Our dealers keep getting the same request from family restaurants and hotel breakfast rooms: a serving robot that looks like a life-size waitress and holds one tray. Staff load the tray and pick a table, and guests take the dishes off themselves. I'd like us to build 300 a year. It's a middle-priced machine, so cost matters, but the figure has to look good close up.

The tray carries 10 kg on at least 400 x 280 mm of flat surface, somewhere between 800 and 1,050 mm up so seated guests can reach it. Make the figure 1.35 to 1.75 m tall. It has to get down a 700 mm aisle and turn round inside a 1.2 m circle. Top speed is 0.7 m/s, and from that it must stop within 400 mm with a full tray. Floors are tile, often wet, with 5 mm threshold strips and 1:12 wheelchair ramps. Full, it mustn't go over on a 10 degree slope, whichever way it faces. Owners won't have tape or markers on the floor. It should run an eight-hour shift and recharge in ten hours at most. Spilt drinks mustn't kill it. It needs a stop button, and no single failed contact or relay may leave the wheels powered once that's hit.

Two people have to lift it into a van, so keep it under 45 kg. Dealers have a bench and hand tools, nothing more: they must be able to change the battery, the drive motors and the navigation sensor without taking the figure apart. As for making it, we have machining, welding, sheet work, plastics forming and painting in house, and the usual moulders, foundries, laser cutters, platers and board assemblers within reach.

**Design reasoning**

**A tall figure with its load out in front**

The aisle and the tray pull against each other. I make the base 548 mm wide and 500 deep. The tray has to stand clear of the skirt, so its middle lies 285 mm ahead of the drive axle and its front edge 465 mm. I budget 38 kg empty, and estimate the centre of gravity at 12 mm ahead of the axle and 425 mm up. With 10 kg on the tray it moves to (38 × 12 + 10 × 285) / 48 = 69 mm ahead, and about 530 mm up. The battery therefore goes low and 140 mm behind the axle.

Guests unload the tray themselves, so the arms needn't move. A rigid figure saves motors, and joints that pinch fingers. Its worst load is somebody leaning on the tray's front edge. With its castors trailing, the empty robot nods forward over the front ones at 38 × 9.81 × 159 / 294 = about 200 N at most. So the structure gets 200 N at the middle of that edge, or 93 N m, and has to stay under half its yield stress there, for those who lean on regardless. A full tray adds its load: 163 N of lean then makes 104 N m, 12% over the sums below. A lean on a corner can more than double one arm's share. That opens its screwed joint, so wider sleeves and tighter screws are needed, and a test.

**Keeping the tyres on the floor**

Two driven wheels on the centre line let it turn on the spot, and four castors in the corners keep it upright. With all six wheels rigid, the tyres would hang 171 × 194 / 365 / 12 = 7.6 mm clear at the foot of a 1:12 ramp. Sprung castors could cure that. But each front castor carries about 67 N empty and 132 N full, and a spring soft enough for 7.6 mm of travel would sink another 7 mm under the full tray. So the body stands on rigid castors and only the drive wheels are sprung, with about 9 mm of travel each way.

Each wheel trails on an arm. The coil spring over the axle (2 mm wire, 22 mm outside, 8 coils, about 2.5 N/mm) is squeezed from 57 to 40 mm and gives 42 N. Motor and arm add their weight, so each tyre presses with about 71 N whatever the tray holds. The pivot lies 60 mm ahead of the contact and 42 mm up, so driving adds 42/60 = 0.7 of the thrust to that. On dry tile, at a friction of 0.7, one tyre can push 0.7 × 71 / (1 − 0.49) = 97 N.

A ramp asks 39 N, and starting at 0.5 m/s² another 24 N: 2.2 N m a wheel. At 0.7 m/s the 140 mm wheel turns at 95 rpm. A hub motor rated at 4 N m, 10 N m peak and 200 rpm does this directly. A geared motor would add length, noise and a reducer for nothing.

Both arms swing on one 12 mm stainless shaft, which keeps the wheels in line. At full thrust it sees about 9 N m at the pivot block's face, or 53 MPa. The arms are milled from aluminium bar. Each axle is clamped from below by a steel cap, so a motor drops out under the closed body.

Two acetal skids hang 6 mm above the floor and reach 67 mm ahead of the front castors' contact. They clear a ramp's foot, which rises 5.6 mm over that length, by only 0.4 mm, and catch the robot after 5 degrees of pitch.

**Carrying the tray through a thin figure**

The shells could carry the load, but each arm root would put 47 N m into 3 mm plastic that creeps. I use a steel frame instead. The mast is 40 × 2 mm square tube, at about 30 MPa with its screw holes. A 30 × 2.5 mm spine plugs 100 mm into it from above, at about 52 MPa beside its small screw holes. Three M6 screws from behind draw the two together, and the top one sees 93 / 0.072 = 1.3 kN. So the upper body is built, wired and replaced as one unit.

The arms are bent 25 × 2 mm tube, at about 60 MPa (more beside their sleeves, still to be worked out), each bolted to a crossbar by two shoulder screws in reamed holes. Tightened to 18 N m, a screw pulls about 11 kN, which keeps its sleeve faces shut up to 31 N m against the 23 N m asked, or 26 with a full tray. The lock nuts' drag takes some of that pull, so the torque has to be set by trial. The tray is a formed dish and pan with three aluminium ribs between them and a stainless band round the edge. Its screws float 1.25 mm in the hands to take up what the welding leaves.

For the skin, hand-laid glass fibre means much labour and sanding, and injection tools this large don't suit 300 sets a year. Vacuum-formed ABS does. It asks for an even wall, draft (2 degrees on the figure, 4 on the base) and halves that open along a seam. A 3 mm edge makes a poor joint, so backing strips are bonded behind the seams of skirt, arms and head before filling and painting. Plates and brackets are laser-cut, and small round parts are turned.

**Seeing past the tray**

With no floor markers, a laser scanner does the mapping. A camera alone would depend on the room's lighting. The scanner sits in a slot across the front, 150 to 194 mm up, and sees about 225 degrees. It can't see the tray, which reaches 215 mm beyond the base, so three range sensors look ahead from the tray's front edge. One more looks down for steps and one looks back. Without something that feels a touch, whatever these miss would be pushed along. So rubber contact strips, 14 mm high and 8 mm thick, run round the base's hem and along the tray's front and sides. The tray's strip sits 7 mm above the band's lower edge, which keeps it 4 mm clear of the front sensor's view. A strip that closes, or whose end resistor can't be read, opens the motor relays. From full speed the robot still runs on for about 275 mm on dry tile, so how hard it then pushes a leg has to be measured. The tray comes first, though, and its strip runs about 920 mm up, level with a small child's face. Full speed brings 12 J: against a head that can't give way, 8 mm of rubber makes that 1.5 kN or more. So this edge needs a deep soft bumper, not in the model yet, and that push has to be measured too.

The battery holds 25.6 V × 20 Ah = 512 Wh, and I budget 45 W on average. The stop button has two contacts, each of which opens its own relay in the motor supply. The driver then brakes with 1.5 N m a wheel.

Leads run up the mast's front under two ties, to the screen and to a 24-way plug behind it. Each motor lead bows to the rear, as slack for the swing, and plugs in under the bottom plate.

**Building and mending it**

Castors, pillars, battery and scanner go on the bottom plate first, then base cover with its contact strip, electronics deck and top plate with mast. The drive goes in from below, and the bare chassis can be driven with a test plug in place of the upper body. Next come the skirt, the finished upper body, the tray and the service cover. Battery, scanner and motors come out from below with the covers on; a motor needs its plug and two screws undone.

**Against the brief**

Sizes are met: 1,548 mm tall, 564 mm wide over the contact strip, a turning circle of 1,061 mm, and about 470 × 330 mm of flat tray at 914 mm. Mass is 38 kg by estimate, to be weighed. Payload is met by calculation (28 N m of the frame's 93), and so is speed on dry, level floors; on wet ones and down ramps it is held below 0.7 m/s: missed there. The floor needs no markers. The shift takes 360 of 512 Wh, and a 3 A charger needs about 7 hours: both met. Service access is met once two people have set the castors on blocks about 130 mm high.

The braking distance is met on dry, level tile: the brakes give 43 N, so 48 kg stops in 275 mm at that force. That leaves 0.18 s for sensing, relays and the torque's fading at the end, of which one turn of the scanner takes 0.15 s, so stopping for a person has to be tested. On wet tile, at a friction of 0.3, it takes about 335 mm and leaves 0.09 s, less than one turn: missed at full speed. There I limit it to 0.5 m/s, from which it brakes in 170 mm: the robot is delivered with that limit, and staff allow 0.7 m/s on the screen only while the floor is dry. Down a ramp it is missed: the slope pulls with 39 N, nearly all that the brakes give. I limit the speed there to 0.3 m/s and will measure the distance, though even at full torque that takes 0.5 × 48 × 0.3² / (42.9 − 39.1) = 0.57 m, and with 5 kg more it wouldn't stop at all. Shorted motors give no torque at rest, so even at 48 kg it creeps on. On a wet ramp the tyres hold only about 35 N, so it may not stop at all, and wet ramps are barred. There is no holding brake, so it mustn't park on a ramp. Against all this the drive wheels need spring-applied brakes and harder springs: at 120 N a tyre they hold 2 × 0.3 × 120 / (1 + 0.3 × 0.7) = 60 N on wet tile, where a ramp asks 55 × 9.81 / 12 = 45 N of a robot of 45 kg with its load. Their grip has to be set so that the robot doesn't nod, which harder springs bring on sooner.

Climbing a ramp is met on dry tile by calculation, but the skids' 0.4 mm at its foot can go in castor wear: they have to be raised or shortened with the new castors, and tested. On a wet one the tyres push with about 54 N, enough for the slope's 39 N but not for a start at 0.5 m/s² as well. A 5 mm strip, from rest with a full tray, asks about 150 N against 195 N on dry tile. On wet tile it will not climb from rest: missed there. So the controller makes it back off and take the strip at 0.5 m/s: that brings 6 J, and lifting the front castors' 264 N by 5 mm takes 1.3 J.

The 10 degree slope is met by calculation with the load centred on the tray: it goes over at about 12 degrees forward and 14 sideways. For a load off centre this has to be worked out. But it nods on to its skids from about 5.5 degrees, not far above a ramp's 4.8, and sooner if the load sits forward, when a full-speed stop, which tips it like 5.2 degrees, can do it too. A side push at 1.2 m topples it empty at 38 × 9.81 × 0.149 / 1.2 = 46 N, which is not much. Against both, the castors have to stand further out and forward under a larger base, with ballast inside the 45 kg limit; how far has to be worked out and push-tested, and costs aisle room and weight. The drive wheels' travel has to grow too: with the front castors 60 mm further forward, a ramp's foot asks 231 × 194 / 425 / 12 = 8.8 mm of the 9 mm.

The stop circuit meets the single-fault rule on paper and is to be tested. So are spills: the waist and service cover are sealed and there are no vents, but the scanner's slot is open and needs a drip edge, not drawn yet. Two trade-offs remain. The base cover is trapped under the skirt and deck, so it is repaired in place, and the bonded upper body is one spare part. Cost is not worked out yet, nor the painted seams judged close up: both have to be before release.

The model that follows has none of these changes to arm joints, brakes, springs, wheel travel, castors, skids, base and ballast yet. To do next:

1. Redraw arm joints, base, castors, skids, wheel springs and brakes, and redo the tipping and braking sums: release waits for it.
2. Draw the tray's bumper, then measure the push on a leg, and the tray's push at the height of a child's face, after a contact strip closes at full speed: release waits for this too.
3. Try the run at a wet strip with full glasses, as the jolt may make it nod: release waits for this as well.

design.py (build123d, millimetres) builds the pieces and their assembly, and ends with product, the parts list, where each made piece names the folder of its shop programs. Its other words: bodies: what moves as one, the first standing still; joins: how the copies of a body hold; joints: a tree, each at 0 in the pose drawn; stops: copies that meet at the end of a range; rolls: how it runs on the floor; springs: their two ends; cables: drawn only; order: each copy with the way it comes from, and how far; show: about six seconds of the product at work; along: threaded on before the wire is fixed; carries: the load of its use; yearly: how many are made in a year; spec: the ratings, loads, sizes and flows of such a product; drives: what moves each axis; tools: tool points with their payload. Part 1 of 4:

FILE: design.py
"""Waitress robot: a rigid figure with one tray, on a base with two sprung hub motors and four castors. It faces -y; its left is +x."""
import math
from bisect import bisect
from functools import cache
from itertools import accumulate

from build123d import *


LOW = (Align.CENTER, Align.CENTER, Align.MIN)
HIGH = (Align.CENTER, Align.CENTER, Align.MAX)
HANDS = (1, -1)  # left, right
CLEAR = {3: 3.4, 4: 4.5, 5: 5.5, 6: 6.6}  # clearance holes
PITCH = {3: 0.5, 4: 0.7, 5: 0.8, 6: 1, 8: 1.25}
LEAD_IN = 0.5


def mirrored(*points):
    """Each point on the left, then on the right."""
    return [(hand * x, *rest) for x, *rest in points for hand in HANDS]


def corners(x, y, centre=(0, 0)):
    return [(centre[0] + hand * x, centre[1] + way * y) for hand in HANDS for way in (-1, 1)]


def three_round(radius):
    return [(radius * math.sin(math.radians(turn)), radius * math.cos(math.radians(turn))) for turn in (0, 120, 240)]


WALL = 3
DRAFT = 2  # each half leans in from its seam
PAST = 1.5  # a half's sections run this far past its seam, where it is trimmed
BOND = 0.2  # glue line
SEAM = 0.08  # each shell ends this far short of a seam
BACKING, SKIRT_BACKING = (12, 6), (20, 10)  # across the seam, deep: strips bonded behind the seams line the halves up and carry the joint in shear
SKIRT_BACKING_Z, ARM_BACKING_END, HEAD_BACKING_SWEEP, SHOULDER_LAP = (210, 880), 415, 130, 4

BASE_Z, SLOT_FLOOR, SLOT_TOP = 25, 150, 194
BASE_PLAN = (274, 250, 620, 145)  # at the hem: half width, half depth, radius of the sides, radius of the corners
BASE_DRAFT, BASE_EDGE = 4, 14
WELL = [(168, -58), (224, -24), (224, 24), (168, 58)]  # half of the base cover's opening for the tyres' rise and the leads
WELL_R, PILLAR_HOLE = 12, 20
SOCKET_Z = 127  # charging socket, low in the back; its lead passes over the battery
STRIP_T, STRIP_H, STRIP_HOLE = 8, 14, 5  # contact strips round the base's hem and the tray; the hole lets the base strip's lead in

WAIST_Z, NECK_Z = 922, 1266
WAIST_GAP, WAIST_SEAL_T, WAIST_PLAY = 2, 3, 0.4  # a foam ring, squeezed by a third, shuts the gap between skirt and torso and takes up their scatter
SKIRT_TOP = WAIST_Z - WAIST_GAP
SKIRT_REAR_Z = SLOT_FLOOR + 1  # the rear half comes down to the base and ends the slot
SKIRT = [  # height, half width, depth to the front, depth to the rear, fullness
    (140, 257, 238, 234, 3),
    (194, 249, 231, 227, 3),
    (334, 224, 207, 204, 2.8),
    (450, 201, 186, 183, 2.7),
    (550, 180, 166, 163, 2.6),
    (640, 160, 147, 144, 2.5),
    (740, 138, 125, 122, 2.4),
    (830, 121, 106, 103, 2.3),
    (880, 113, 96, 93, 2.3),
    (906, 111, 93, 90, 2.3),
    (930, 94, 78, 75, 2.3),
]
TORSO = [  # as for the skirt
    (910, 102, 85, 82, 2.3),
    (930, 102, 85, 82, 2.3),
    (952, 113, 95, 88, 2.4),
    (987, 129, 113, 96, 2.5),
    (1020, 139, 127, 101, 2.6),
    (1062, 145, 134, 106, 2.6),
    (1105, 147, 127, 106, 2.6),
    (1145, 150, 108, 100, 2.6),
    (1172, 150, 87, 83, 2.5),
    (1188, 143, 70, 68, 2.3),
    (1200, 125, 61, 60, 2.1),
    (1207, 94, 57, 56, 2),
    (1215, 68, 54, 53, 2),
    (1226, 55, 51, 51, 2),
    (1244, 50, 50, 50, 2),
    (1274, 50, 50, 50, 2),
]
SHOULDER_X, ARM_X = 138, 177  # where an arm meets the torso; the arm's own seam
SHOULDER_Z, ELBOW_Z, ELBOW_R, ELBOW_TURN = 1134, 906, 52, 93  # the arm's middle line: down, round the elbow, then forward and a little up
ARM = [  # distance along that line, half thickness, outward from the seam, inward from it, fullness
    (0, 55, 41, 108, 2.1),
    (54, 54, 39, 78, 2.1),
    (109, 47, 37, 43.5, 2.1),
    (159, 42, 36, 37, 2.1),
    (219, 40, 37, 36, 2.1),
    (269, 39, 37, 36, 2.1),
    (319, 37, 36, 35, 2.1),
    (379, 32, 34, 33, 2.2),
    (459, 27, 33, 30, 2.3),
    (519, 25, 37, 36, 2.5),
    (564, 23, 37, 36, 2.5),
]
SHOULDER_CAP, FINGERS = 62, 45  # the round ends beyond the first and last row

HEAD_Z = 1421  # the widest level of the egg
HEAD_W, HEAD_D, HEAD_UP, HEAD_DOWN = 139, 149, 127, 166  # half axes
HEAD_LEAN = 5  # each half's centre lies this far past its seam, for draft
EAR_X, EAR_Z, EAR_R = 127, 1413, 58
EAR_H, EAR_TIP, EAR_SLOPE = 33, 60, 46  # a cone with a round tip
SOUND_ROWS = [(14, 3, 30), (22, 5, 20), (30, 7, 15), (38, 9, 12)]  # behind each ear: degrees off its axis, holes, degrees between them
SOUND_D = 5
VISOR_Z = (1328, 1336, 1410, 1477, 1484)  # bottom, lower corners, widest, upper corners, top
VISOR_X = (96, 110, 100)  # lower corners, widest, upper corners
VISOR_R = 18
EYE_X, EYE_Z, LENS_D, LENS_HOLE = 55, 1411, 10, 15
MASK_T, MASK_LAP = 2, 5  # the black frame that the visor is taped on
FACE_WINDOW = (164, 88)  # with the visor off, a hand and the eye board pass through

BACK_Y = 84  # the flat of the back
SCREEN_Z, SCREEN_BEZEL, SCREEN_BODY = 1085, (180, 120, 4), (158, 98, 24)  # 7 inch touch screen
SCREEN_SCREWS, INSERT_D = corners(85, 55), 4  # into heat-set inserts, so that the screen comes out from behind
BUTTON_X, BUTTON_Z = 32, 985  # stop button on the left, power button on the right
RELEASE_Z = 962  # the button under them frees the wheels while it is held
STOP_HOLE, POWER_HOLE, SOCKET_HOLE = 22.3, 19.2, 16.5
HATCH_Z, HATCH_OPEN, HATCH_SIZE, HATCH_T, HATCH_GAP = 385, (200, 270), (260, 310), 2, 1  # service cover
HATCH_SCREWS = corners(116, 125, (0, HATCH_Z))
GASKET_LAND, GASKET_W, GASKET_T = 2, 8, 1.5  # foam tape round the opening, squeezed by a third, keeps spills out
HOLE_PLUG = (14, 17, 1.5, 6)  # hole, head, its height, stem: over the waist screws
RANGER, RANGER_LENS, RANGER_DROP = (26, 16, 24), 4, 4  # range sensor: wide, high, deep; its lens, and how far this lies under the middle
RANGER_SOCKET, RANGER_WINDOW = (6, 8, 6), 18  # a socket in each of its rear corners; its window in the skirt's back
REAR_RANGER_Y = 220

# ---- Tray
TRAY_W, TRAY_D, TRAY_R, TRAY_Y = 500, 360, 16, -285
TRAY_Z = 892  # its underside
PAN_DEPTH, PAN_LAND, DISH_DEPTH, DISH_LAND, DISH_DRAFT = 9, 8, 17 + BOND, 7, 15
BAND_H, BAND_T, BAND_GAP = 24, 2, 1
BAND_Z = TRAY_Z + WALL + PAN_DEPTH
STRIP_Z, STRIP_BACK = BAND_Z + 7, 30  # the tray's contact strip stays above the front sensor's field, and ends this far short of the tray's rear
DISH_SHEET, DIMPLE_H = 3.3, 0.7  # its sheet, and the hollow under each spot
DISH_T = DISH_SHEET * 11 / 12  # forming thins the sheet by a twelfth
TRAY_TOP = BAND_Z + BAND_H + BOND + DISH_T
PIP_D, PIP_H, PIP_PITCH, PIP_GRID = 12, 0.5, (40, 28), (11, 11)  # raised spots against sliding dishes
RIB, RIB_W, RIB_L, RIB_Y = 16, 12, 470, (-185, -295, -415)  # cross bars inside the tray; the first two lie over the hands
RAIL, RAIL_WALL, RAIL_X, RAIL_ENDS = (20, 30), 1.5, 227, (-446, -140)
RAIL_CROSS_HOLE, RAIL_CROSS_Y = 6, -424
RAIL_LEAD_Y, RAIL_GROMMET = -235, (8, 5, 11, 1.5)  # a corner sensor's lead leaves through the rail's floor; grommet: hole, bore, lip across, lip thick
KEY_HOLE = 10  # a screw's head and its key pass through
TRAY_BORE, PALM_HOLE = 7.5, 17.5  # the tray's M5 screws and their washers float 1.25 each way in the hands, and so find the ribs' threads
HAND_SENSOR, HAND_SENSOR_Y = (13, 60, 38), -200
# Three range sensors look ahead from the tray's front edge, with nothing of the robot in their fields: one in a notch of the pan, one in each rail's mouth
FRONT_RANGER_Y, PAN_NOTCH = TRAY_Y - TRAY_D / 2 + BAND_T + 0.5, (32, 41)
FLOOR_RANGER_AT = (45, -355)  # a fourth looks down for steps; its rear rows, which see the skirt and the base's contact strip, are masked
JUNCTION, JUNCTION_AT, HAND_PLUG = (30, 50, 16), (105, -320), (10, 30, 8, 6)  # the arm's lead plugs in here; plug: grip, its length, nose, its length

# ---- Chassis
PLATE_Z, PLATE_T, PLATE_INSET = 70, 6.35, 11
PLATE_TOP = PLATE_Z + PLATE_T
ARCH = ((173, 80), (134, 58), (66, 22))  # the plate's stepped cut-out, each step's inner x and half length: for tyre, motor carrier and all of the lead that swings with it
# All four castors are bolted to the plate in the base's corners, their plates square to its edge
FRONT_CASTOR, REAR_CASTOR, CASTOR_TURN = (140, -186), (160, 179), 14
# Two skids reach 66 ahead of the front castors' contact: they clear a 1:12 ramp, land after 5 degrees of pitch, and meet a high sill before the castors do
SKID_X, SKID_T, SKID_GAP = 74, 20, 6
SKID_FRONT, SKID_SOLE, SKID_HEEL, SKID_HEEL_H = -233, (-238, -214), (-205, -160), 27
SKID_TOE, SKID_TOE_Z = 9, (17, 11)  # the toe reaches this far forward, under the cover's hem
SKID_SCREW_Y = (-196, -171)
SKID_SCREWS = mirrored(*[(SKID_X, y) for y in SKID_SCREW_Y])
CASTORS = [(hand * x, y) for hand in HANDS for x, y in (FRONT_CASTOR, REAR_CASTOR)]
PILLAR_AF, PILLAR_L, THREAD_L = 13, 118, 16
PILLARS = corners(122, 100, (0, 15))
COVER_POSTS = mirrored((70, -86), (120, 198))
COVER_POST_L = SLOT_FLOOR - WALL - PLATE_TOP
DECK_Z, DECK_T = PLATE_TOP + PILLAR_L, 3.04
DECK_TOP = DECK_Z + DECK_T
RING_T, RING_W, LUG_W = 3.04, 22, 20
RING_SCREWS, RING_PEGS, PEG_HOLE = mirrored((60, 192)), mirrored((190, -70)), 7.6  # the screws lie plumb under the service opening; the pegs are screw heads
TOP_Z, TOP_MARGIN = DECK_TOP + PILLAR_L, 16
TOP_TOP = TOP_Z + PLATE_T
LOOM_HOLE, LOOM_AT = (70, 24), (0, -80)  # the leads to the upper body rise through the top plate here
SLOT_WALL_Y, SLOT_WALL_X, SLOT_WALL_TURN, SLOT_WALL_WING, SLOT_WALL_T = -112, 135, 45, 152, 1.21
SLOT_WALL_H, SLOT_TAB, SLOT_TAB_X, SLOT_TAB_WING, SLOT_TAB_HOLE = 43, (28, 20), 94, 112, 13
SLOT_TABS = [place for hand in HANDS for place in (  # two tabs on the wall's middle, one on each wing
    Pos(hand * SLOT_TAB_X, 0), Pos(hand * SLOT_WALL_X, 0) * Rot(0, 0, hand * SLOT_WALL_TURN) * Pos(hand * SLOT_TAB_WING, 0))]
SLOT_WALL_SCREWS = [tuple((Pos(0, SLOT_WALL_Y) * tab * Pos(0, SLOT_TAB_HOLE)).position)[:2] for tab in SLOT_TABS]
SHEET_T, BEND_R = 1.9, 2  # brackets
CLINCH_HOLE, STANDOFF_HOLE, STANDOFF_L = 5.4, 4.2, 10
GROMMET_HOLE = 20
GROMMETS = corners(170, 15, (0, 25))

# ---- Drive and suspension
# The body stands on its four castors. Each drive wheel trails on a sprung carrier, and so presses with 71 N whatever the tray holds or the floor's twist.
# The pivot lies 42 high and 60 ahead of the tyre's contact: driving adds 0.7 of the thrust to that, up to 140 N at an edge, and braking takes as much away.
# So a light spring is enough to climb 6 mm with a full tray, and leaves the castors the weight that keeps the figure steady.
WHEEL_D, WHEEL_W, WHEEL_X = 140, 45, 200
TOP_SPEED = 700  # mm a second
AXLE_Z, AXLE_D, AXLE_AF, AXLE_BORE = WHEEL_D / 2, 16, 12, 7
PIVOT_Y, PIVOT_Z, SHAFT_D = -60, 42, 12  # one shaft bears both carriers, so the wheels stay in line
BUSH_OD, BUSH_L, BUSH_FLANGE, BUSH_T = 14, 12, 20, 1
BUSH_GRIP, BUSH_PLAY = 0.08, 0.07  # the bushes are sold this much larger than their H7 seats; their bore is E10 when pressed in
CARRIER_X, CARRIER_T = 152, 28
CARRIER_ENDS, CARRIER_LOW, CARRIER_TOP = (-122, 26), -42, 22  # along y and z from the axle
CARRIER_BOSS, CARRIER_RISER, NOSE_Z = (-74, -28), -48, (-23, -13)  # the low part round the pivot; where the high part begins; the nose's two faces
CLAMP_GAP, CAP_SCREW_Y, CAP_W, CAP_L, CAP_T = 0.3, 16, 25, 50, 12
AXLE_SLOT = AXLE_D + 0.2
CLAMP_FACE, CAP_Z = CLAMP_GAP - AXLE_AF / 2, AXLE_Z - AXLE_AF / 2 - CAP_T  # the cap is screwed on from below, so a motor drops out with the covers on
END_PLAY, BLOCK, BLOCK_SCREW_Y, BLOCK_REAM = 0.15, (30, 36, 42), 12, 12.03
BLOCK_X = CARRIER_X - CARRIER_T / 2 - BUSH_T - END_PLAY - BLOCK[0] / 2
SHAFT_L = 2 * (CARRIER_X + CARRIER_T / 2 + BUSH_T + END_PLAY)
BLOCK_SCREWS = corners(BLOCK_X, BLOCK_SCREW_Y, (0, PIVOT_Y))
NOSE_SLOT = (22, 13)  # the nose plays round a guide post that hangs under the plate, between two buffers
POST_D, POST_L, POST_Y, POST_HEAD_T = 12, 38, -102, 2.5
POSTS, POST_Z = mirrored((CARRIER_X, POST_Y)), PLATE_Z - POST_L
BUFFER_D, BUFFER_T, BUFFER_STRETCH = 28, 4, 0.5
SWING = 9  # degrees down and up, 9 mm at the wheel; the foot and the crest of a 1:12 ramp ask 7.5 mm
SPRING_D, SPRING_WIRE, SPRING_COILS, SPRING_FREE, SPRING_L = 22, 2, 8, 57, 40  # 2.5 N/mm: 43 N as fitted, 17 and 63 N at the buffers; long and supple, as its foot swings sideways
SPRING_POCKET, SPRING_SEAT, SEAT_FLANGE = (23, 3), (17, 10), (26, 2)  # across and deep: in the carrier over the axle, and under the bridge
SPRING_Z = AXLE_Z + CARRIER_TOP - SPRING_POCKET[1]
BRIDGE_SPAN, BRIDGE_W, BRIDGE_Z = 120, 30, SPRING_Z + SPRING_L + SEAT_FLANGE[1]
BRIDGE_SCREW_Y = BRIDGE_SPAN / 2 + SHEET_T + 12
BRIDGE_SCREWS = corners(CARRIER_X, BRIDGE_SCREW_Y)
MOTOR_SOCKET_X, LEAD_SLOT, LEAD_SLOT_Y = 46, (60, 24), -50  # each motor plugs in under the plate, and the sockets' leads rise through a slot
MOTOR_LEAD_BOW = (98, 13, 66)  # between axle and plug the lead bows to the rear, as slack for the carrier's swing

# ---- Battery, scanner and electronics
BATTERY, BATTERY_Y, BATTERY_Z = (180, 150, 84), 140, 42  # low and far back; it drops out through the bottom plate
BATTERY_WINDOW = (BATTERY[0] + 2, BATTERY[1] + 2)
BATTERY_SCREW_X = BATTERY_WINDOW[0] / 2 + SHEET_T + 12
STRAP_Y, STRAP_W, FOOT_L = 26, 24, 20
CRADLE_L, CRADLE_SCREW_Y = 112, 46
PAD, PAD_X, PAD_SEAT = (20, 104, 6), 76, 4  # two foam strips, adhesive on both faces and squeezed by a third, press the battery up against its straps
SCANNER_Y, SCANNER_R, SCANNER_NOSE, SCANNER_NOSE_R = -170, 37, 33, 28
SCANNER_Z, SCANNER_LEG, SCANNER_DECK, TURRET_H = 126, 17, 12, 27
SCANNER_SCREWS = mirrored((24, 14), (17, -35))
STAND_W, STAND_L, STAND_Y = 76, 80, -10
STAND_SCREWS = corners(STAND_W / 2 + SHEET_T + 12, 28, (0, STAND_Y))
SCANNER_NOTCH, NOTCH_END = STAND_W + 8, SCANNER_Y + SCANNER_R + 5  # scanner and stand come out through the bottom plate
DRIVER, DRIVER_AT = (130, 96, 31), (54, -14)  # back to back with the computer: their sockets face the sides, with 100 mm free for the plugs
COMPUTER, COMPUTER_AT = (124, 88, 40), (-50, -14)
CONVERTER, CONVERTER_AT = (74, 56, 22), (100, 15)
ROUTER, ROUTER_AT = (60, 56, 24), (-100, 15)
EAR_TAB, TAB_T = 12, 2  # mounting tabs of these four
DIN_Y, DIN_L, DIN_SCREW_Y = 98, 60, 21
BOARD_T, MAIN_BOARD, MAIN_BOARD_AT = 1.6, (170, 110), (0, 122)
MAIN_BOARD_HOLES = corners(80, 50) + [(0, -50), (0, 50)]
MAIN_BOARD_Z = DECK_Z + STANDOFF_L
MAIN_PLUGS = {  # where each plug stands on the main board; no two are alike
    "battery": (62, 40), "driver": (-62, 40), "charger": (26, 2), "converter": (76, -20), "power": (62, -45), "stop": (43, -45), "eyes": (28, -46),
    "tray": (14, -46), "can": (-11, -46), "rear": (-25, -46), "computer": (-43, -46), "speakers": (-62, -46), "control": (48, -33), "strip": (76, 10),
}
EYE_BOARD, EYE_BOARD_HOLES, EYE_PLUG = (140, 44), corners(22, 15), (-40, -12)

# ---- Steel frame of the figure
MAST, MAST_WALL, MAST_FOOT = 40, 2, 120
LOOM_T, LOOM_PITCH, TIE_Z = 4.8, 4.1, (470, 700)  # the leads lie side by side on the mast's front, under two cable ties
MAST_SCREWS = corners(46, 46)
MAST_Z = TOP_TOP + PLATE_T
WAIST_T = 4.76
MAST_L = WAIST_Z - WAIST_T - MAST_Z
WAIST_WINDOWS = [((0, -52), (76, 34), 0), ((64, 0), (76, 40), 90), ((-64, 0), (76, 40), 90), ((0, 50), (70, 34), 0)]  # centre, size, turn
SPINE, SPINE_WALL = 30, 2.5
# The spine's end plugs into the mast; three screws, driven from behind through the skirt, draw it against the mast's rear wall
SPINE_DROP, SPINE_BEVEL, SPIGOT_HOLE = 105, 20, (31, 34)
MAST_Y = SPINE / 2 + MAST_WALL - MAST / 2
WAIST_SCREW_Z, MAST_HOLE, NUT_BAR = (835, 862, 889), 7, (16, 8, 86)
NUT_BAR_Z = WAIST_SCREW_Z[1] - NUT_BAR[2] / 2 - 4
WAIST_SOCKET, WAIST_SOCKET_Z, WAIST_SOCKET_FOOT, WAIST_PLUG = (42, 12, 18), 1050, (22, 2, 14), (38, 8, 14, 8)  # 24 ways, on the spine behind the screen; plug: wide, thick, grip, nose
WAIST_SOCKET_SCREWS = mirrored((6, WAIST_SOCKET_Z + WAIST_SOCKET[2] + WAIST_SOCKET_FOOT[2] / 2))
NECK_DISC_D, NECK_DISC_T, NECK_PLATE_D, NECK_PLATE_T, NECK_BORE = 91.5, 5, 80, 4.76, 20
NECK_SCREWS, NECK_DISC_BORE = three_round(28), 14  # the plastic disc keeps the leads off the metal edges
NECK_PLATE_Z = NECK_Z - NECK_DISC_T - NECK_PLATE_T
SPINE_L, SPINE_PORT, SPINE_PORT_Z = NECK_PLATE_Z - WAIST_Z, 16, 1185
BAR_L, BAR_Z, ARM_BOLT_X = 232, 1115, (42, 102)  # the shoulder bar crosses behind the spine; the arms are bolted on its front wall
# ISO 7379 shoulder screws in reamed holes dowel each arm to the bar, and place its hand within 0.5; the nuts bear on washers
ARM_BOLT_REAM = 10.02
TUBE_D, TUBE_WALL, TUBE_R = 25, 2, 50
TUBE_START, TUBE_X, TUBE_Y, TUBE_Z, TUBE_END = 24, 188, 0, 863, -312
ARM_SLEEVE, HAND_SLEEVE = (18, 29.5), (14, 26)  # hole, length: welded across the arm tubes, so that the screws clamp solid steel
BAR_SLEEVE_Y = SPINE / 2 + SPINE_WALL + ARM_SLEEVE[1]  # four more stand on the inside of the bar's front wall and are welded in its rear one, so that both walls carry the tray
SLEEVE_PLAY, SPACER_D, SLEEVE_HOLE = 0.1, 14.3, 14.5
SPACER_L = TRAY_Z - TUBE_Z - HAND_SLEEVE[1] / 2
HAND_LEAD_D, HAND_LEAD_AT = 6, (165, HAND_SENSOR_Y)
EYE_FOOT_D, EYE_STEM, EYE_TOP_W, EYE_BEND_Y, EYE_BRACKET_Y, EYE_SLOPE = 70, 44, 60, -33, -92, 45

# ---- Catalogue parts
CASTOR_D = 50  # wheel diameter
CASTOR_W = 20  # tread width
CASTOR_H = 70  # total height, floor to plate top
CASTOR_PL = 60  # plate length
CASTOR_PW = 60  # plate width
CASTOR_PT = 2  # plate thickness
CASTOR_HX = 48  # bolt holes apart, along the plate's length
CASTOR_HY = 48  # bolt holes apart, along its width
CASTOR_HOLE = 6.2  # bolt hole
CASTOR_OFF = 15  # axle behind the swivel axis: a short trail keeps the front wheels ahead of the load
CASTOR_HUB = 25  # hub length, between the fork's legs
CASTOR_AXLE = 6  # axle bolt
CASTOR_T = 2  # fork sheet thickness
CASTOR_RACE = 40  # diameter of the swivel bearing
CASTOR_RH = 8  # height of the swivel bearing

GROMMET_WALL, GROMMET_RIM, GROMMET_LIP, GROMMET_L, GROMMET_BARB, GROMMET_FINGER = 1.5, 2, 1.6, 10, 0.6, 6
TIE_W, TIE_T, TIE_HEAD = 4.8, 1.3, (8, 5.6, 7.9)

SHOULDER_SCREW_D = 10  # shoulder diameter, h8
SHOULDER_SCREW_L = 60  # shoulder length, +0.25 / 0
SHOULDER_SCREW_M = 8  # thread, major diameter
SHOULDER_SCREW_PITCH = 1.25  # thread pitch
SHOULDER_SCREW_B = 13  # thread length below the shoulder, neck included
SHOULDER_SCREW_NECK = 6.25  # neck diameter between thread and shoulder
SHOULDER_SCREW_NECKW = 2.8  # neck length, without thread
SHOULDER_SCREW_RELIEF = 2  # grinding relief under the head, where the shoulder doesn't guide
SHOULDER_SCREW_HEAD = 16  # head diameter
SHOULDER_SCREW_K = 7  # head height
SHOULDER_SCREW_HEX = 5  # hexagon socket, across flats
SHOULDER_SCREW_SOCKET = 4.2  # socket depth

RIVET_NUT_D = 4  # thread
RIVET_NUT_BODY = 5.9  # body diameter
RIVET_NUT_HEAD = 9  # head diameter
RIVET_NUT_HT = 1  # head thickness
RIVET_NUT_L = 11  # whole length before setting
RIVET_NUT_TL = 4.5  # threaded length, at the far end
RIVET_NUT_NECK = 4.7  # bore of the thin-walled neck

PLUG_HEAD, PLUG_DEEP, PLUG_SKIN, PLUG_R = 4, 13, 1.6, 3
PLUG_BITE = 0.04  # its ribs are drawn as the tube squeezes them

SPEAKER_D = 50  # outside diameter
SPEAKER_H = 16  # depth over all
SPEAKER_RIM = 3  # width of the gasket on the rim
SPEAKER_RIM_H = 1  # gasket thickness
SPEAKER_TRAY = 8  # basket depth, rim to floor
SPEAKER_FLOOR = 39  # diameter of the basket's floor
SPEAKER_CUP = 25  # magnet cup diameter
SPEAKER_VENT = 5  # vents in the floor

CIRCULAR_GX_RING = 2  # pins on the circle
CIRCULAR_GX_PC = 7.6  # pins' circle
CIRCULAR_GX_PIND = 2  # pin diameter
CIRCULAR_GX_THREAD = 16  # thread, pitch 1 mm
CIRCULAR_GX_FRONT = 11.5  # from the panel's back to the front end
CIRCULAR_GX_FLANGE = 19  # flange diameter
CIRCULAR_GX_FT = 2.5  # flange thickness
CIRCULAR_GX_REAR = 16  # diameter behind the flange
CIRCULAR_GX_BACK = 7.5  # from the panel's back to the insert's end
CIRCULAR_GX_CUP = 4.5  # length of the solder cups
CIRCULAR_GX_L = 23.5  # length overall
CIRCULAR_GX_INSIDE = 13.2  # bore for the plug
CIRCULAR_GX_NUT = 18  # nut across flats
CIRCULAR_GX_NUTT = 2  # nut thickness

EMERGENCY_STOP_D = 22  # threaded body in the hole
EMERGENCY_STOP_COLLAR = 29.5  # collar diameter
EMERGENCY_STOP_COLLAR_H = 11  # collar height
EMERGENCY_STOP_HEAD = 40  # mushroom head diameter
EMERGENCY_STOP_HEAD_H = 19  # head height
EMERGENCY_STOP_RISE = 39  # head's top above the panel
EMERGENCY_STOP_TRAVEL = 5  # travel to the latch
EMERGENCY_STOP_MAX_PANEL = 5  # thickest panel
EMERGENCY_STOP_NUT = 29  # fixing ring diameter
EMERGENCY_STOP_NUT_H = 6  # fixing ring height
EMERGENCY_STOP_DEEP = 47  # depth behind the panel's front
EMERGENCY_STOP_BLOCK_W = 10  # width of one contact block
EMERGENCY_STOP_BLOCK_L = 38  # length of the contact blocks
EMERGENCY_STOP_BLOCKS = 2  # contact blocks side by side
EMERGENCY_STOP_SCREW = 5.5  # head of a terminal screw, turned from behind

PANEL_PUSH_BUTTON_BARREL = 19  # barrel thread, major diameter
PANEL_PUSH_BUTTON_HEAD = 22  # head diameter
PANEL_PUSH_BUTTON_HEAD_H = 2  # head height
PANEL_PUSH_BUTTON_BUTTON = 14.5  # button diameter
PANEL_PUSH_BUTTON_RAISE = 0.3  # how far the button stands above the head
PANEL_PUSH_BUTTON_TRAVEL = 2.5  # button travel
PANEL_PUSH_BUTTON_THREAD_L = 16  # threaded length behind the panel's front
PANEL_PUSH_BUTTON_DEPTH = 30  # depth behind the panel's front, without the tabs
PANEL_PUSH_BUTTON_TABS = [[-4.75, 0], [0, 0], [4.75, 0], [0, -4.75], [0, 4.75]]  # tabs' places, x and y
PANEL_PUSH_BUTTON_TAB_L = 7  # tab length
PANEL_PUSH_BUTTON_NUT = 22  # nut across flats
PANEL_PUSH_BUTTON_RING = 16.9  # diameter of the light ring

NUT_PANEL = 2  # the panel nuts of socket and buttons are drawn for this thickness, and run out to the wall
RIVET_NUT_HOLE, SPEAKER_OPEN = 6, 44  # the holes that these two ask for


# ---- Sculpted bodies

def eased(rows, count, measured):
    """Rows at even steps, on curves that pass through the given ones and never overshoot them. The first few columns measure the steps."""
    steps = [math.dist(a[:measured], b[:measured]) for a, b in zip(rows, rows[1:])]
    rates = [[(v - u) / h for u, v in zip(a, b)] for a, b, h in zip(rows, rows[1:], steps)]
    slopes = [rates[0], *([2 * p * q / (p + q) if p * q > 0 else 0 for p, q in zip(a, b)] for a, b in zip(rates, rates[1:])), rates[-1]]
    out = []
    for i in range(count):
        s, k = i * sum(steps) / (count - 1), 0
        while k < len(steps) - 1 and s > steps[k]:
            s, k = s - steps[k], k + 1
        t, h = s / steps[k], steps[k]
        out.append([(1 + 2 * t) * (1 - t) ** 2 * a + t * (1 - t) ** 2 * h * p + t * t * (3 - 2 * t) * b + t * t * (t - 1) * h * q
                    for a, b, p, q in zip(rows[k], rows[k + 1], slopes[k], slopes[k + 1])])
    return out


def arch(centre, across, pull, half, high, fullness, count):
    """Evenly spaced points of a half section, from seam to seam over its crown."""
    high += PAST
    lean = math.tan(math.radians(DRAFT)) * high
    fine = []
    for k in range(401):
        turn = k * math.pi / 400
        rise = math.sin(turn) ** (2 / fullness) if 0 < k < 400 else 0
        fine.append(((half - lean * rise) * math.copysign(abs(math.cos(turn)) ** (2 / fullness), math.cos(turn)), high * rise - PAST))
    run = [0, *accumulate(math.dist(a, b) for a, b in zip(fine, fine[1:]))]
    points = []
    for k in range(count):
        s = run[-1] * k / (count - 1)
        i = min(bisect(run, s), 400) - 1
        t = (s - run[i]) / (run[i + 1] - run[i])
        u, w = (a + (b - a) * t for a, b in zip(fine[i], fine[i + 1]))
        points.append(centre + across * u + pull * w)
    return points


def sunk(grid, depth):
    """The grid of sections moved in by depth, square to its surface; its two end sections stay flat."""
    def slope(line, k):
        if 0 < k < len(line) - 1:
            return line[k + 1] - line[k - 1]
        return line[1] * 4 - line[0] * 3 - line[2] if k == 0 else line[k] * 3 - line[k - 1] * 4 + line[k - 2]

    normals = [[slope(ring, j).cross(slope([r[j] for r in grid], i)).normalized() for j in range(len(ring))] for i, ring in enumerate(grid)]
    i, j = len(grid) // 2, len(grid[0]) // 2
    inward = depth * math.copysign(1, normals[i][j].dot((grid[i][0] + grid[i][-1]) / 2 - grid[i][j]))
    moved = [[p + n * inward for p, n in zip(ring, ways)] for ring, ways in zip(grid, normals)]
    for end in (0, -1):
        axis = (grid[end][-1] - grid[end][0]).cross(grid[end][j] - grid[end][0]).normalized()
        level = sum(p.dot(axis) for p in moved[end]) / len(moved[end])
        moved[end] = [p + axis * (level - p.dot(axis)) for p in moved[end]]
    return moved


def lofted(grid):
    """The solid through a grid of half sections, each closed by its chord."""
    return Solid.make_loft([Wire([Edge.make_spline(ring, parameters=list(range(len(ring)))), Edge.make_line(ring[-1], ring[0])]) for ring in grid])


def upright_grid(rows, side):
    """Level half sections of the front (side -1) or the rear (side 1)."""
    return [arch(Vector(0, 0, z), Vector(1, 0, 0), Vector(0, side, 0), half, front if side < 0 else rear, fullness, 21)
            for z, half, front, rear, fullness in eased(rows, 48, 2)]


@cache
def skirt_body(side, depth=0):
    return lofted(sunk(upright_grid(SKIRT, side), depth))


@cache
def torso_body(side, depth=0):
    body = lofted(sunk(upright_grid(TORSO, side), depth))
    return body.split(Plane.XZ.offset(depth - BACK_Y), Keep.TOP) if side > 0 else body


def arm_line(along):
    """A point of the arm's middle line, and the direction across it in the plane of the seam."""
    down, bend = SHOULDER_Z - ELBOW_Z, ELBOW_R * math.radians(ELBOW_TURN)
    turn = min(max(along - down, 0), bend) / ELBOW_R
    across, ahead = Vector(0, math.cos(turn), -math.sin(turn)), Vector(0, -math.sin(turn), -math.cos(turn))
    return Vector(ARM_X, -ELBOW_R, ELBOW_Z) + across * ELBOW_R + ahead * (along - down - turn * ELBOW_R), across


def arm_grid(side):
    """Half sections of the left arm's outer (side 1) or inner (side -1) half."""
    shares = (0.15, 0.3, 0.5, 0.7, 0.85, 0.95)
    cap, tip = ([(row[0] + reach * math.sqrt(1 - f * f), *(v * f for v in row[1:4]), row[4]) for f in shares]
                for row, reach in ((ARM[0], -SHOULDER_CAP), (ARM[-1], FINGERS)))
    return [arch(*arm_line(along), Vector(side, 0, 0), half, outward if side > 0 else inward, fullness, 13)
            for along, half, outward, inward, fullness in eased(cap + ARM + tip[::-1], 76, 4)]


@cache
def arm_body(side, depth=0):
    return lofted(sunk(arm_grid(side), depth))


@cache
def head_body(side, depth=0):
    """The egg of which the front (side -1) or rear (side 1) shell is a part."""
    with BuildPart() as egg:
        with BuildSketch(Plane.XZ):
            with BuildLine():
                EllipticalCenterArc((0, 0), HEAD_W - depth, HEAD_UP - depth, start_angle=0, arc_size=90)
                EllipticalCenterArc((0, 0), HEAD_W - depth, HEAD_DOWN - depth, start_angle=270, arc_size=90)
                Line((0, HEAD_UP - depth), (0, depth - HEAD_DOWN))
            make_face()
        revolve(axis=Axis.Z, revolution_arc=side * 180)
        scale(by=(1, (HEAD_D - depth) / (HEAD_W - depth), 1), about=(0, 0, 0))
    return Pos(0, -side * HEAD_LEAN, HEAD_Z) * egg.part


def between(x, y, z):
    """The block that a shell is trimmed to: between two values of x, of y and of z, less its share of the glue lines."""
    return Solid.make_box(*(abs(b - a) - 2 * SEAM for a, b in (x, y, z)), Plane((min(x) + SEAM, min(y) + SEAM, min(z) + SEAM)))


def base_plan(inset=0):
    """The rounded square of the base, inset all round."""
    half_w, half_d, side_r, corner_r = (v - inset for v in BASE_PLAN)
    with BuildSketch() as plan:
        with Locations((half_w - side_r, 0)):
            Circle(side_r)
        for centre in ((side_r - half_w, 0), (0, half_d - side_r), (0, side_r - half_d)):
            with Locations(centre):
                Circle(side_r, mode=Mode.INTERSECT)
        fillet([v for v in plan.vertices() if min(abs(v.X), abs(v.Y)) > 1], corner_r)
    return plan.sketch


@cache
def base_body(depth=0, below=0):
    slope = math.tan(math.radians(BASE_DRAFT))
    with BuildPart() as body:
        extrude(Pos(0, 0, BASE_Z - below) * base_plan(depth - below * slope), SLOT_FLOOR - depth - BASE_Z + below, dir=(0, 0, 1), taper=BASE_DRAFT)
        fillet(body.faces().sort_by(Axis.Z)[-1].edges(), BASE_EDGE - depth)
    return body.part


def visor_outline(grow=0):
    """A barrel-sided window, in x and z."""
    bottom, low, widest, high, top = (z + grow * way for z, way in zip(VISOR_Z, (-1, -0.8, 0, 0.8, 1)))
    low_x, wide_x, high_x = (x + grow * way for x, way in zip(VISOR_X, (0.8, 1, 0.8)))
    with BuildSketch() as window:
        with BuildLine():
            ThreePointArc((-low_x, low), (0, bottom), (low_x, low))
            ThreePointArc((low_x, low), (wide_x, widest), (high_x, high))
            ThreePointArc((high_x, high), (0, top), (-high_x, high))
            ThreePointArc((-high_x, high), (-wide_x, widest), (-low_x, low))
        make_face()
        fillet(window.vertices(), VISOR_R + grow)
    return window.sketch


def level_plan(rows, z, inset):
    """The level outline of the skirt or torso at a height, as arcs, inset all round."""
    fine = eased(rows, 200, 2)
    k = bisect([row[0] for row in fine], z)
    t = (z - fine[k - 1][0]) / (fine[k][0] - fine[k - 1][0])
    _, half, front, rear, fullness = (a + (b - a) * t for a, b in zip(fine[k - 1], fine[k]))
    with BuildSketch() as plan:
        with BuildLine():
            for side, depth in ((-1, front), (1, rear)):
                rim = arch(Vector(), Vector(1, 0, 0), Vector(0, side, 0), half, depth, fullness, 25)
                inner = [p + Vector(b.Y - a.Y, a.X - b.X).normalized() * -side * inset for a, p, b in zip(rim, rim[1:], rim[2:])]
                points = [Vector(half - inset, 0), *inner, Vector(inset - half, 0)]
                for i in range(0, 24, 2):
                    ThreePointArc(*points[i:i + 3])
        make_face()
    return plan.sketch


@cache
def ear_body(depth=0, below=0):
    slope, tip = math.radians(EAR_SLOPE), EAR_TIP - depth
    shoulder = (tip * math.sin(slope), EAR_H - EAR_TIP + tip * math.cos(slope))
    with BuildPart() as body:
        with BuildSketch(Plane.XZ):
            with BuildLine():
                RadiusArc((0, EAR_H - depth), shoulder, tip)
                Polyline(shoulder, (shoulder[0] + (shoulder[1] + below) / math.tan(slope), -below), (0, -below), (0, EAR_H - depth))
            make_face()
        revolve(axis=Axis.Z)
    return body.part


@cache
def dish_body(deep, land, out=0):
    """What fills a shallow dish from above and covers its rim at z = 0; out moves its skin outward."""
    lean = math.radians(DISH_DRAFT)
    grow = out / math.cos(lean) - out * math.tan(lean)
    with BuildPart() as body:
        with BuildSketch(Plane.XY.offset(-out)):
            RectangleRounded(TRAY_W + 2 * (grow - land), TRAY_D + 2 * (grow - land), TRAY_R - 5 + grow)
        extrude(amount=-deep, taper=DISH_DRAFT)
        with Locations((0, 0, -out)):
            Box(TRAY_W + 80, TRAY_D + 80, 20 + out, align=LOW)
        fillet(body.faces().sort_by(Axis.Z)[0].edges(), 4 + out)
        fillet(body.faces().filter_by(Plane.XY).sort_by(Axis.Z)[1].inner_wires()[0].edges(), 5 - out)
    return body.part


def facing(point, way):
    """A place whose z points the given way."""
    return Plane(origin=tuple(point), z_dir=tuple(way)).location


def on_the_back(body, x, z):
    """The place on a body's rear face at x and z, with its z pointing out."""
    point, normal = max(body.find_intersection_points(Axis((x, 0, z), (0, 1, 0))), key=lambda hit: hit[0].Y)
    return facing(point, normal * math.copysign(1, normal.Y))


@cache
def hatch_seats():
    return [on_the_back(skirt_body(1), x, z) for x, z in HATCH_SCREWS]


def socket_seat():
    lean = math.radians(BASE_DRAFT)
    return facing((0, BASE_PLAN[1] - (SOCKET_Z - BASE_Z) * math.tan(lean), SOCKET_Z), (0, math.cos(lean), math.sin(lean)))


def sound_holes():
    return [Pos(0, 0, EAR_H - EAR_TIP) * Rot(0, 0, 90 + pitch * (k - (count - 1) / 2)) * Rot(0, off, 0) * Pos(0, 0, EAR_TIP)
            for off, count, pitch in SOUND_ROWS for k in range(count)]


def scanner_outline(grow=0):
    """A drop, with its point to the front."""
    wide, narrow = SCANNER_R + grow, SCANNER_NOSE_R + grow
    sine = (wide - narrow) / SCANNER_NOSE
    cosine = math.sqrt(1 - sine ** 2)
    back, nose = (wide * cosine, -wide * sine), (narrow * cosine, -SCANNER_NOSE - narrow * sine)
    with BuildSketch() as drop:
        with BuildLine():
            ThreePointArc(back, (0, wide), (-back[0], back[1]))
            Line((-back[0], back[1]), (-nose[0], nose[1]))
            ThreePointArc((-nose[0], nose[1]), (0, -SCANNER_NOSE - narrow), nose)
            Line(nose, back)
        make_face()
    return drop.sketch


def well_outline():
    with BuildSketch() as well:
        Polygon(*WELL, *[(-x, y) for x, y in WELL[::-1]], align=None)
        fillet(well.vertices(), WELL_R)
    return well.sketch


def window(size, radius, at):
    with BuildSketch() as opening:
        with Locations(at):
            RectangleRounded(*size, radius)
    return opening.sketch


def screen_window():
    return window((SCREEN_BODY[0] + 2, SCREEN_BODY[1] + 2), 5, (0, SCREEN_Z))


def face_window():
    return window(FACE_WINDOW, 20, (0, EYE_Z))


def hatch_window(grow=0):
    return window([side + 2 * grow for side in HATCH_OPEN], 25 + grow, (0, HATCH_Z))


def hatch_outline():
    return window(HATCH_SIZE, 35, (0, HATCH_Z))


def ranger_seat():
    return on_the_back(skirt_body(1), 0, DECK_Z - RANGER[1] / 2 - RANGER_DROP)


@cache
def plug_seats():
    return [on_the_back(skirt_body(1), 0, z) for z in WAIST_SCREW_Z]


def wall_point(plane, rooms, start, way):
    """Where a line in a seam's plane first meets a wall. rooms: the inside of each half, and how far beside the plane it counts."""
    reach = []
    for room, beside in rooms:
        line = Axis(Vector(start) + plane.z_dir * beside, way)
        reach += [(point - line.position).dot(line.direction) for point, _ in room.find_intersection_points(line)]
    return plane.to_local_coords(Vector(start) + Vector(way).normalized() * min(far for far in reach if far > 0))


def backing(points, size, closed=False):
    """A strip inside a run of points that goes anticlockwise, centred on z = 0."""
    across, deep = size
    before, after = ([points[-1] if closed else points[0], *points[:-1]], [*points[1:], points[0] if closed else points[-1]])
    inner = [p + Vector(a.Y - b.Y, b.X - a.X).normalized() * deep for a, p, b in zip(before, points, after)]
    with BuildPart() as strip:
        with BuildSketch():
            for runs, mode in ((([points + points[:1]], Mode.ADD), ([inner + inner[:1]], Mode.SUBTRACT)) if closed else (([points, inner], Mode.ADD),)):
                with BuildLine():
                    for run in runs:
                        for k in range(0, len(run) - 2, 2):
                            ThreePointArc(*run[k:k + 3])
                    if not closed:
                        Line(points[0], inner[0])
                        Line(points[-1], inner[-1])
                make_face(mode=mode)
        extrude(amount=across / 2, both=True)
    return strip.part


def steps(first, last, count):
    return [first + (last - first) * k / count for k in range(count + 1)]


# ---- Formed shells, most of them drawn where they stand in the figure

def make_base_cover():
    with BuildPart() as cover:
        add(base_body())
        add(base_body(WALL, 1), mode=Mode.SUBTRACT)
        with BuildSketch(Plane.XY.offset(SLOT_FLOOR)):
            add(well_outline())
            with Locations((0, SCANNER_Y)):
                add(scanner_outline(1))
            with Locations(*PILLARS):
                Circle(PILLAR_HOLE / 2)
            with Locations(*COVER_POSTS):
                Circle(CLEAR[6] / 2)
        extrude(amount=-2 * WALL, mode=Mode.SUBTRACT)
        with Locations(socket_seat()):
            Cylinder(SOCKET_HOLE / 2, 4 * WALL, mode=Mode.SUBTRACT)
        with Locations(facing((BASE_PLAN[0], 0, BASE_Z + STRIP_H / 2), (1, 0, 0))):  # behind the contact strip, for its lead
            Cylinder(STRIP_HOLE / 2, 4 * WALL, mode=Mode.SUBTRACT)
    return cover.part


def make_skirt_front():
    with BuildPart() as skirt:
        add(skirt_body(-1))
        add(between((-300, 300), (0, -300), (SLOT_TOP, SKIRT_TOP)), mode=Mode.INTERSECT)
        add(skirt_body(-1, WALL), mode=Mode.SUBTRACT)
    return skirt.part


def make_skirt_rear():
    with BuildPart() as skirt:
        add(skirt_body(1))
        add(between((-300, 300), (0, 300), (SKIRT_REAR_Z, SKIRT_TOP)), mode=Mode.INTERSECT)
        add(skirt_body(1, WALL), mode=Mode.SUBTRACT)
        extrude(Plane.XZ * hatch_window(), 300, dir=(0, 1, 0), mode=Mode.SUBTRACT)
        with Locations(*hatch_seats()):
            Cylinder(RIVET_NUT_HOLE / 2, 4 * WALL, mode=Mode.SUBTRACT)
        with Locations(*plug_seats()):
            Cylinder(HOLE_PLUG[0] / 2, 4 * WALL, mode=Mode.SUBTRACT)
        with Locations(ranger_seat()):
            Cylinder(RANGER_WINDOW / 2, 4 * WALL, mode=Mode.SUBTRACT)
    return skirt.part


def make_service_cover():
    with BuildPart() as cover:
        extrude(Plane.XZ.offset(-20) * hatch_outline(), 300, dir=(0, 1, 0))
        add(skirt_body(1, -HATCH_GAP - HATCH_T), mode=Mode.INTERSECT)
        add(skirt_body(1, -HATCH_GAP), mode=Mode.SUBTRACT)
        with Locations(*hatch_seats()):
            Cylinder(CLEAR[4] / 2, 4 * WALL, mode=Mode.SUBTRACT)
    return cover.part


def make_torso_front():
    with BuildPart() as torso:
        add(torso_body(-1))
        add(between((-SHOULDER_X, SHOULDER_X), (0, -200), (WAIST_Z, NECK_Z)), mode=Mode.INTERSECT)
        add(torso_body(-1, WALL), mode=Mode.SUBTRACT)
    return torso.part


def make_torso_rear():
    with BuildPart() as torso:
        add(torso_body(1))
        add(between((-SHOULDER_X, SHOULDER_X), (0, 200), (WAIST_Z, NECK_Z)), mode=Mode.INTERSECT)
        add(torso_body(1, WALL), mode=Mode.SUBTRACT)
        with BuildSketch(Plane.XZ.offset(-BACK_Y)):
            add(screen_window())
            with Locations(*[(x, SCREEN_Z + z) for x, z in SCREEN_SCREWS]):
                Circle(INSERT_D / 2)
            with Locations((BUTTON_X, BUTTON_Z)):
                Circle(STOP_HOLE / 2)
            with Locations((-BUTTON_X, BUTTON_Z), (0, RELEASE_Z)):
                Circle(POWER_HOLE / 2)
        extrude(amount=2 * WALL, both=True, mode=Mode.SUBTRACT)
    return torso.part


@cache
def make_left_arm_outer():
    with BuildPart() as arm:
        add(arm_body(1))
        add(between((ARM_X, 300), (-400, 100), (700, 1300)), mode=Mode.INTERSECT)
        add(arm_body(1, WALL), mode=Mode.SUBTRACT)
        with Locations(*[(TUBE_X, y, TUBE_Z) for y in RIB_Y[:2]]):  # for the tray's spacers above and its screws below
            Cylinder(SLEEVE_HOLE / 2, 40, align=LOW, mode=Mode.SUBTRACT)
            Cylinder(PALM_HOLE / 2, 40, align=HIGH, mode=Mode.SUBTRACT)
    return arm.part


def make_right_arm_outer():
    with BuildPart() as arm:
        mirror(make_left_arm_outer(), about=Plane.YZ)
    return arm.part


@cache
def inner_arm():
    with BuildPart() as arm:
        add(arm_body(-1))
        add(between((SHOULDER_X, ARM_X), (-400, 100), (700, 1300)), mode=Mode.INTERSECT)
        add(arm_body(-1, WALL), mode=Mode.SUBTRACT)
    return arm.part


def make_left_arm_inner():
    with BuildPart() as arm:
        add(inner_arm())
        with Locations((*HAND_LEAD_AT, TUBE_Z)):  # the hand sensor's lead comes in here
            Cylinder(HAND_LEAD_D / 2, 40, align=HIGH, mode=Mode.SUBTRACT)
    return arm.part


def make_right_arm_inner():
    with BuildPart() as arm:
        mirror(inner_arm(), about=Plane.YZ)
    return arm.part


def make_head_front():
    with BuildPart() as head:
        add(head_body(-1))
        add(between((-EAR_X, EAR_X), (0, -200), (NECK_Z, 1600)), mode=Mode.INTERSECT)
        add(head_body(-1, WALL), mode=Mode.SUBTRACT)
        extrude(Plane.XZ * visor_outline(BOND), 200, dir=(0, -1, 0), mode=Mode.SUBTRACT)
    return head.part


def make_head_rear():
    with BuildPart() as head:
        add(head_body(1))
        add(between((-EAR_X, EAR_X), (0, 200), (NECK_Z, 1600)), mode=Mode.INTERSECT)
        add(head_body(1, WALL), mode=Mode.SUBTRACT)
    return head.part


def make_visor():
    with BuildPart() as visor:
        extrude(Plane.XZ * visor_outline(), 200, dir=(0, -1, 0))
        add(head_body(-1), mode=Mode.INTERSECT)
        add(head_body(-1, WALL), mode=Mode.SUBTRACT)
        with BuildSketch(Plane.XZ), Locations((0, EYE_Z)):
            Circle(LENS_D / 2)
        extrude(amount=200, mode=Mode.SUBTRACT)
    return visor.part


def make_face_mask():
    with BuildPart() as mask:
        extrude(Plane.XZ * visor_outline(MASK_LAP), 200, dir=(0, -1, 0))
        add(head_body(-1, WALL + BOND), mode=Mode.INTERSECT)
        add(head_body(-1, WALL + BOND + MASK_T), mode=Mode.SUBTRACT)
        extrude(Plane.XZ * face_window(), 200, dir=(0, -1, 0), mode=Mode.SUBTRACT)
    return mask.part


def make_ear_pod():
    with BuildPart() as ear:
        add(ear_body())
        add(ear_body(WALL, 1), mode=Mode.SUBTRACT)
        with Locations(*sound_holes()):
            Cylinder(SOUND_D / 2, 4 * WALL, mode=Mode.SUBTRACT)
    return ear.part


def make_ear_baffle():
    """Closes the head's side, and carries a loudspeaker."""
    with BuildPart() as baffle:
        Cylinder(EAR_R, WALL, align=LOW)
        Hole(SPEAKER_OPEN / 2)
    return baffle.part


def make_neck_disc():
    with BuildPart() as disc:
        Cylinder(NECK_DISC_D / 2, NECK_DISC_T, align=LOW)
        Hole(NECK_DISC_BORE / 2)
        with Locations(*NECK_SCREWS):
            Hole(CLEAR[4] / 2)
    return disc.part


def make_waist_seal():
    """Stuck under the torso's edge; its top is at z = 0."""
    with BuildPart() as seal:
        with BuildSketch():
            add(level_plan(TORSO, WAIST_Z, -BOND))
            add(level_plan(SKIRT, SKIRT_TOP, MOUTH_WALL), mode=Mode.SUBTRACT)
        extrude(amount=WAIST_SEAL_T, dir=(0, 0, -1))
    return seal.part


# ---- Backing strips, cut on edge from ABS plate, each in the plane of its seam

MOUTH_WALL = 4.1  # the skirt's sloping wall, measured level at its mouth

FRONT_SEAM, ARM_SEAM, SHOULDER_SEAM = Plane.XZ, Plane.YZ.offset(ARM_X), Plane.YZ.offset(SHOULDER_X + BACKING[0] / 2 - SHOULDER_LAP)


def make_skirt_backing():
    rooms = [(skirt_body(side, WALL + SEAM), -side * SKIRT_BACKING[0] / 2) for side in (-1, 1)]
    return backing([wall_point(FRONT_SEAM, rooms, (0, 0, z), (1, 0, 0)) for z in steps(*SKIRT_BACKING_Z, 24)], SKIRT_BACKING)


def make_head_backing():
    """Over the crown, from ear to ear."""
    rooms = [(head_body(1, WALL + SEAM), -BACKING[0] / 2)]
    turns = [math.radians(90 + turn) for turn in steps(-HEAD_BACKING_SWEEP / 2, HEAD_BACKING_SWEEP / 2, 12)]
    return backing([wall_point(FRONT_SEAM, rooms, (0, 0, HEAD_Z), (math.cos(turn), 0, math.sin(turn))) for turn in turns], BACKING)


def make_arm_backing():
    """From under the wrist, round elbow and shoulder, and back to the wrist's top."""
    rooms = [(arm_body(side, WALL + SEAM), side * BACKING[0] / 2) for side in HANDS]
    down, bend = SHOULDER_Z - ELBOW_Z, ELBOW_R * math.radians(ELBOW_TURN)
    stations = [arm_line(along) for along in (*steps(0, down, 12)[:-1], *steps(down, down + bend, 6)[:-1], *steps(down + bend, ARM_BACKING_END, 6))]
    cap = [(stations[0][0], (0, math.cos(turn), math.sin(turn))) for turn in steps(0, math.pi, 12)[1:-1]]
    return backing([wall_point(ARM_SEAM, rooms, start, way) for start, way in (*stations[::-1], *cap, *[(at, -across) for at, across in stations])], BACKING)


def make_shoulder_ring():
    """Bonded into the arm's mouth; the part that stands out is a spigot, round which the torso's halves close."""
    seam = SHOULDER_LAP - BACKING[0] / 2
    arm = [(arm_body(-1, WALL + SEAM), beside) for beside in (seam, BACKING[0] / 2)]
    ways = [(0, math.cos(turn), 1.6 * math.sin(turn)) for turn in steps(0, math.tau, 42)[:-1]]
    return backing([wall_point(SHOULDER_SEAM, [*arm, (torso_body(1 if way[1] > 0 else -1, WALL + SEAM), seam)], (SHOULDER_SEAM.origin.X, 0, BAR_Z), way) for way in ways], BACKING, True)


# ---- Tray

def pips():
    (across, along), (columns, rows) = PIP_PITCH, PIP_GRID
    return [((i - (columns - 1 - j % 2) / 2) * across, (j - (rows - 1) / 2) * along) for j in range(rows) for i in range(columns - j % 2)]


def tray_outline():
    return window((TRAY_W, TRAY_D), TRAY_R, (0, 0))


def make_tray_dish():
    with BuildPart() as dish:
        extrude(tray_outline(), 2 * DISH_DEPTH, both=True)
        add(dish_body(DISH_DEPTH, DISH_LAND, DISH_T), mode=Mode.INTERSECT)
        add(dish_body(DISH_DEPTH, DISH_LAND), mode=Mode.SUBTRACT)
        with Locations(*[(x, y, -DISH_DEPTH) for x, y in pips()]):
            Cone(PIP_D / 2, PIP_D / 2 - 2 * PIP_H, PIP_H, align=LOW)
        with Locations(*[(x, y, -DISH_DEPTH - DISH_T) for x, y in pips()]):  # the sheet follows each spot
            Cone(PIP_D / 2, PIP_D / 2 - 4 * PIP_H, DIMPLE_H, align=LOW, mode=Mode.SUBTRACT)
    return dish.part


PAN_HOLES = mirrored(*[(TUBE_X, y - TRAY_Y) for y in RIB_Y[:2]], *[(RAIL_X, y - TRAY_Y) for y in RIB_Y])


def pan_outline():
    with BuildSketch() as outline:
        add(tray_outline())
        with Locations((0, -TRAY_D / 2)):
            RectangleRounded(PAN_NOTCH[0], 2 * PAN_NOTCH[1], 5, mode=Mode.SUBTRACT)
    return outline.sketch


def make_tray_pan():
    with BuildPart() as pan:
        extrude(pan_outline(), 2 * PAN_DEPTH, both=True)
        add(dish_body(PAN_DEPTH, PAN_LAND, WALL), mode=Mode.INTERSECT)
        add(dish_body(PAN_DEPTH, PAN_LAND), mode=Mode.SUBTRACT)
        with Locations(*PAN_HOLES):
            Hole(CLEAR[5] / 2)
    return pan.part


def make_tray_band():
    with BuildPart() as band:
        with BuildSketch():
            RectangleRounded(TRAY_W, TRAY_D, TRAY_R)
            offset(amount=-BAND_T, mode=Mode.SUBTRACT)
            with Locations((0, TRAY_D / 2)):  # its ends meet behind
                Rectangle(BAND_GAP, 4 * BAND_T, mode=Mode.SUBTRACT)
        extrude(amount=BAND_H)
    return band.part


RIB_HOLES = mirrored((TUBE_X, 0), (RAIL_X, 0))


def make_tray_rib():
    with BuildPart() as rib:
        Box(RIB_L, RIB_W, RIB, align=LOW)
        with Locations(*RIB_HOLES):
            Hole(5 / 2)
    return rib.part


def make_tray_rail():
    """Along y, where it lies under the tray, with its top at z = 0."""
    with BuildPart() as rail:
        with BuildSketch(Plane.XZ.offset(-RAIL_ENDS[1])), Locations((0, -RAIL[1] / 2)):
            Rectangle(*RAIL)
            Rectangle(RAIL[0] - 2 * RAIL_WALL, RAIL[1] - 2 * RAIL_WALL, mode=Mode.SUBTRACT)
        extrude(amount=RAIL_ENDS[1] - RAIL_ENDS[0])
        with Locations(*[(0, y, -RAIL[1] / 2) for y in RIB_Y]):
            Cylinder(CLEAR[5] / 2, RAIL[1], align=LOW, mode=Mode.SUBTRACT)
            Cylinder(KEY_HOLE / 2, RAIL[1], align=HIGH, mode=Mode.SUBTRACT)
        with Locations(facing((0, RAIL_CROSS_Y, -RAIL[1] / 2), (1, 0, 0))):
            Hole(RAIL_CROSS_HOLE / 2)
        with Locations((0, RAIL_LEAD_Y, -RAIL[1] / 2)):
            Cylinder(RAIL_GROMMET[0] / 2, RAIL[1], align=HIGH, mode=Mode.SUBTRACT)
    return rail.part


def sleeve(outside, length, bore):
    with BuildPart() as tube:
        Cylinder(outside / 2, length, align=HIGH)
        chamfer(tube.edges().filter_by(GeomType.CIRCLE), LEAD_IN)
        Hole(bore / 2)
    return tube.part


def make_tray_spacer():
    """Carries the tray on a hand sleeve, through the hand's shell."""
    return sleeve(SPACER_D, SPACER_L, TRAY_BORE)


# ---- Chassis

def tab_holes(size, at=(0, 0), turned=False):
    """The screw holes in the end tabs of a boxed unit: four, or two on a small one."""
    holes = corners(size[0] / 2 + EAR_TAB / 2, size[1] / 2 - 14) if size[0] > 100 else mirrored((size[0] / 2 + EAR_TAB / 2, 0))
    return [(at[0] + y, at[1] + x) if turned else (at[0] + x, at[1] + y) for x, y in holes]


def shifted(points, by):
    return [(x + by[0], y + by[1]) for x, y in points]


CASTOR_SEATS = [Pos(x, y) * Rot(0, 0, math.copysign(CASTOR_TURN, -x * y)) for x, y in CASTORS]
CASTOR_SCREWS = [tuple((seat * Pos(*hole)).position)[:2] for seat in CASTOR_SEATS for hole in corners(CASTOR_HX / 2, CASTOR_HY / 2)]
STRAP_SCREWS = corners(BATTERY_SCREW_X, STRAP_Y, (0, BATTERY_Y))
CRADLE_SCREWS = corners(BATTERY_SCREW_X, CRADLE_SCREW_Y, (0, BATTERY_Y))
STAND_FEET = shifted(STAND_SCREWS, (0, SCANNER_Y))
MOTOR_SOCKET_SCREWS = mirrored(*[(MOTOR_SOCKET_X + WAIST_SOCKET_Z - z, y) for y, z in WAIST_SOCKET_SCREWS])
PLATE_THREADS = {3: MOTOR_SOCKET_SCREWS, 4: STRAP_SCREWS + STAND_FEET, 5: CRADLE_SCREWS + BRIDGE_SCREWS, 6: POSTS + CASTOR_SCREWS + BLOCK_SCREWS + SKID_SCREWS}
DECK_UNIT_SCREWS = tab_holes(DRIVER, DRIVER_AT, True) + tab_holes(COMPUTER, COMPUTER_AT, True)
DECK_NUTS = RING_SCREWS + RING_PEGS + DECK_UNIT_SCREWS
DECK_STANDOFFS = shifted(MAIN_BOARD_HOLES, MAIN_BOARD_AT)
TOP_UNIT_SCREWS = tab_holes(CONVERTER, CONVERTER_AT, True) + tab_holes(ROUTER, ROUTER_AT, True)
DIN_SCREWS = [(0, DIN_Y + way * DIN_SCREW_Y) for way in (-1, 1)]
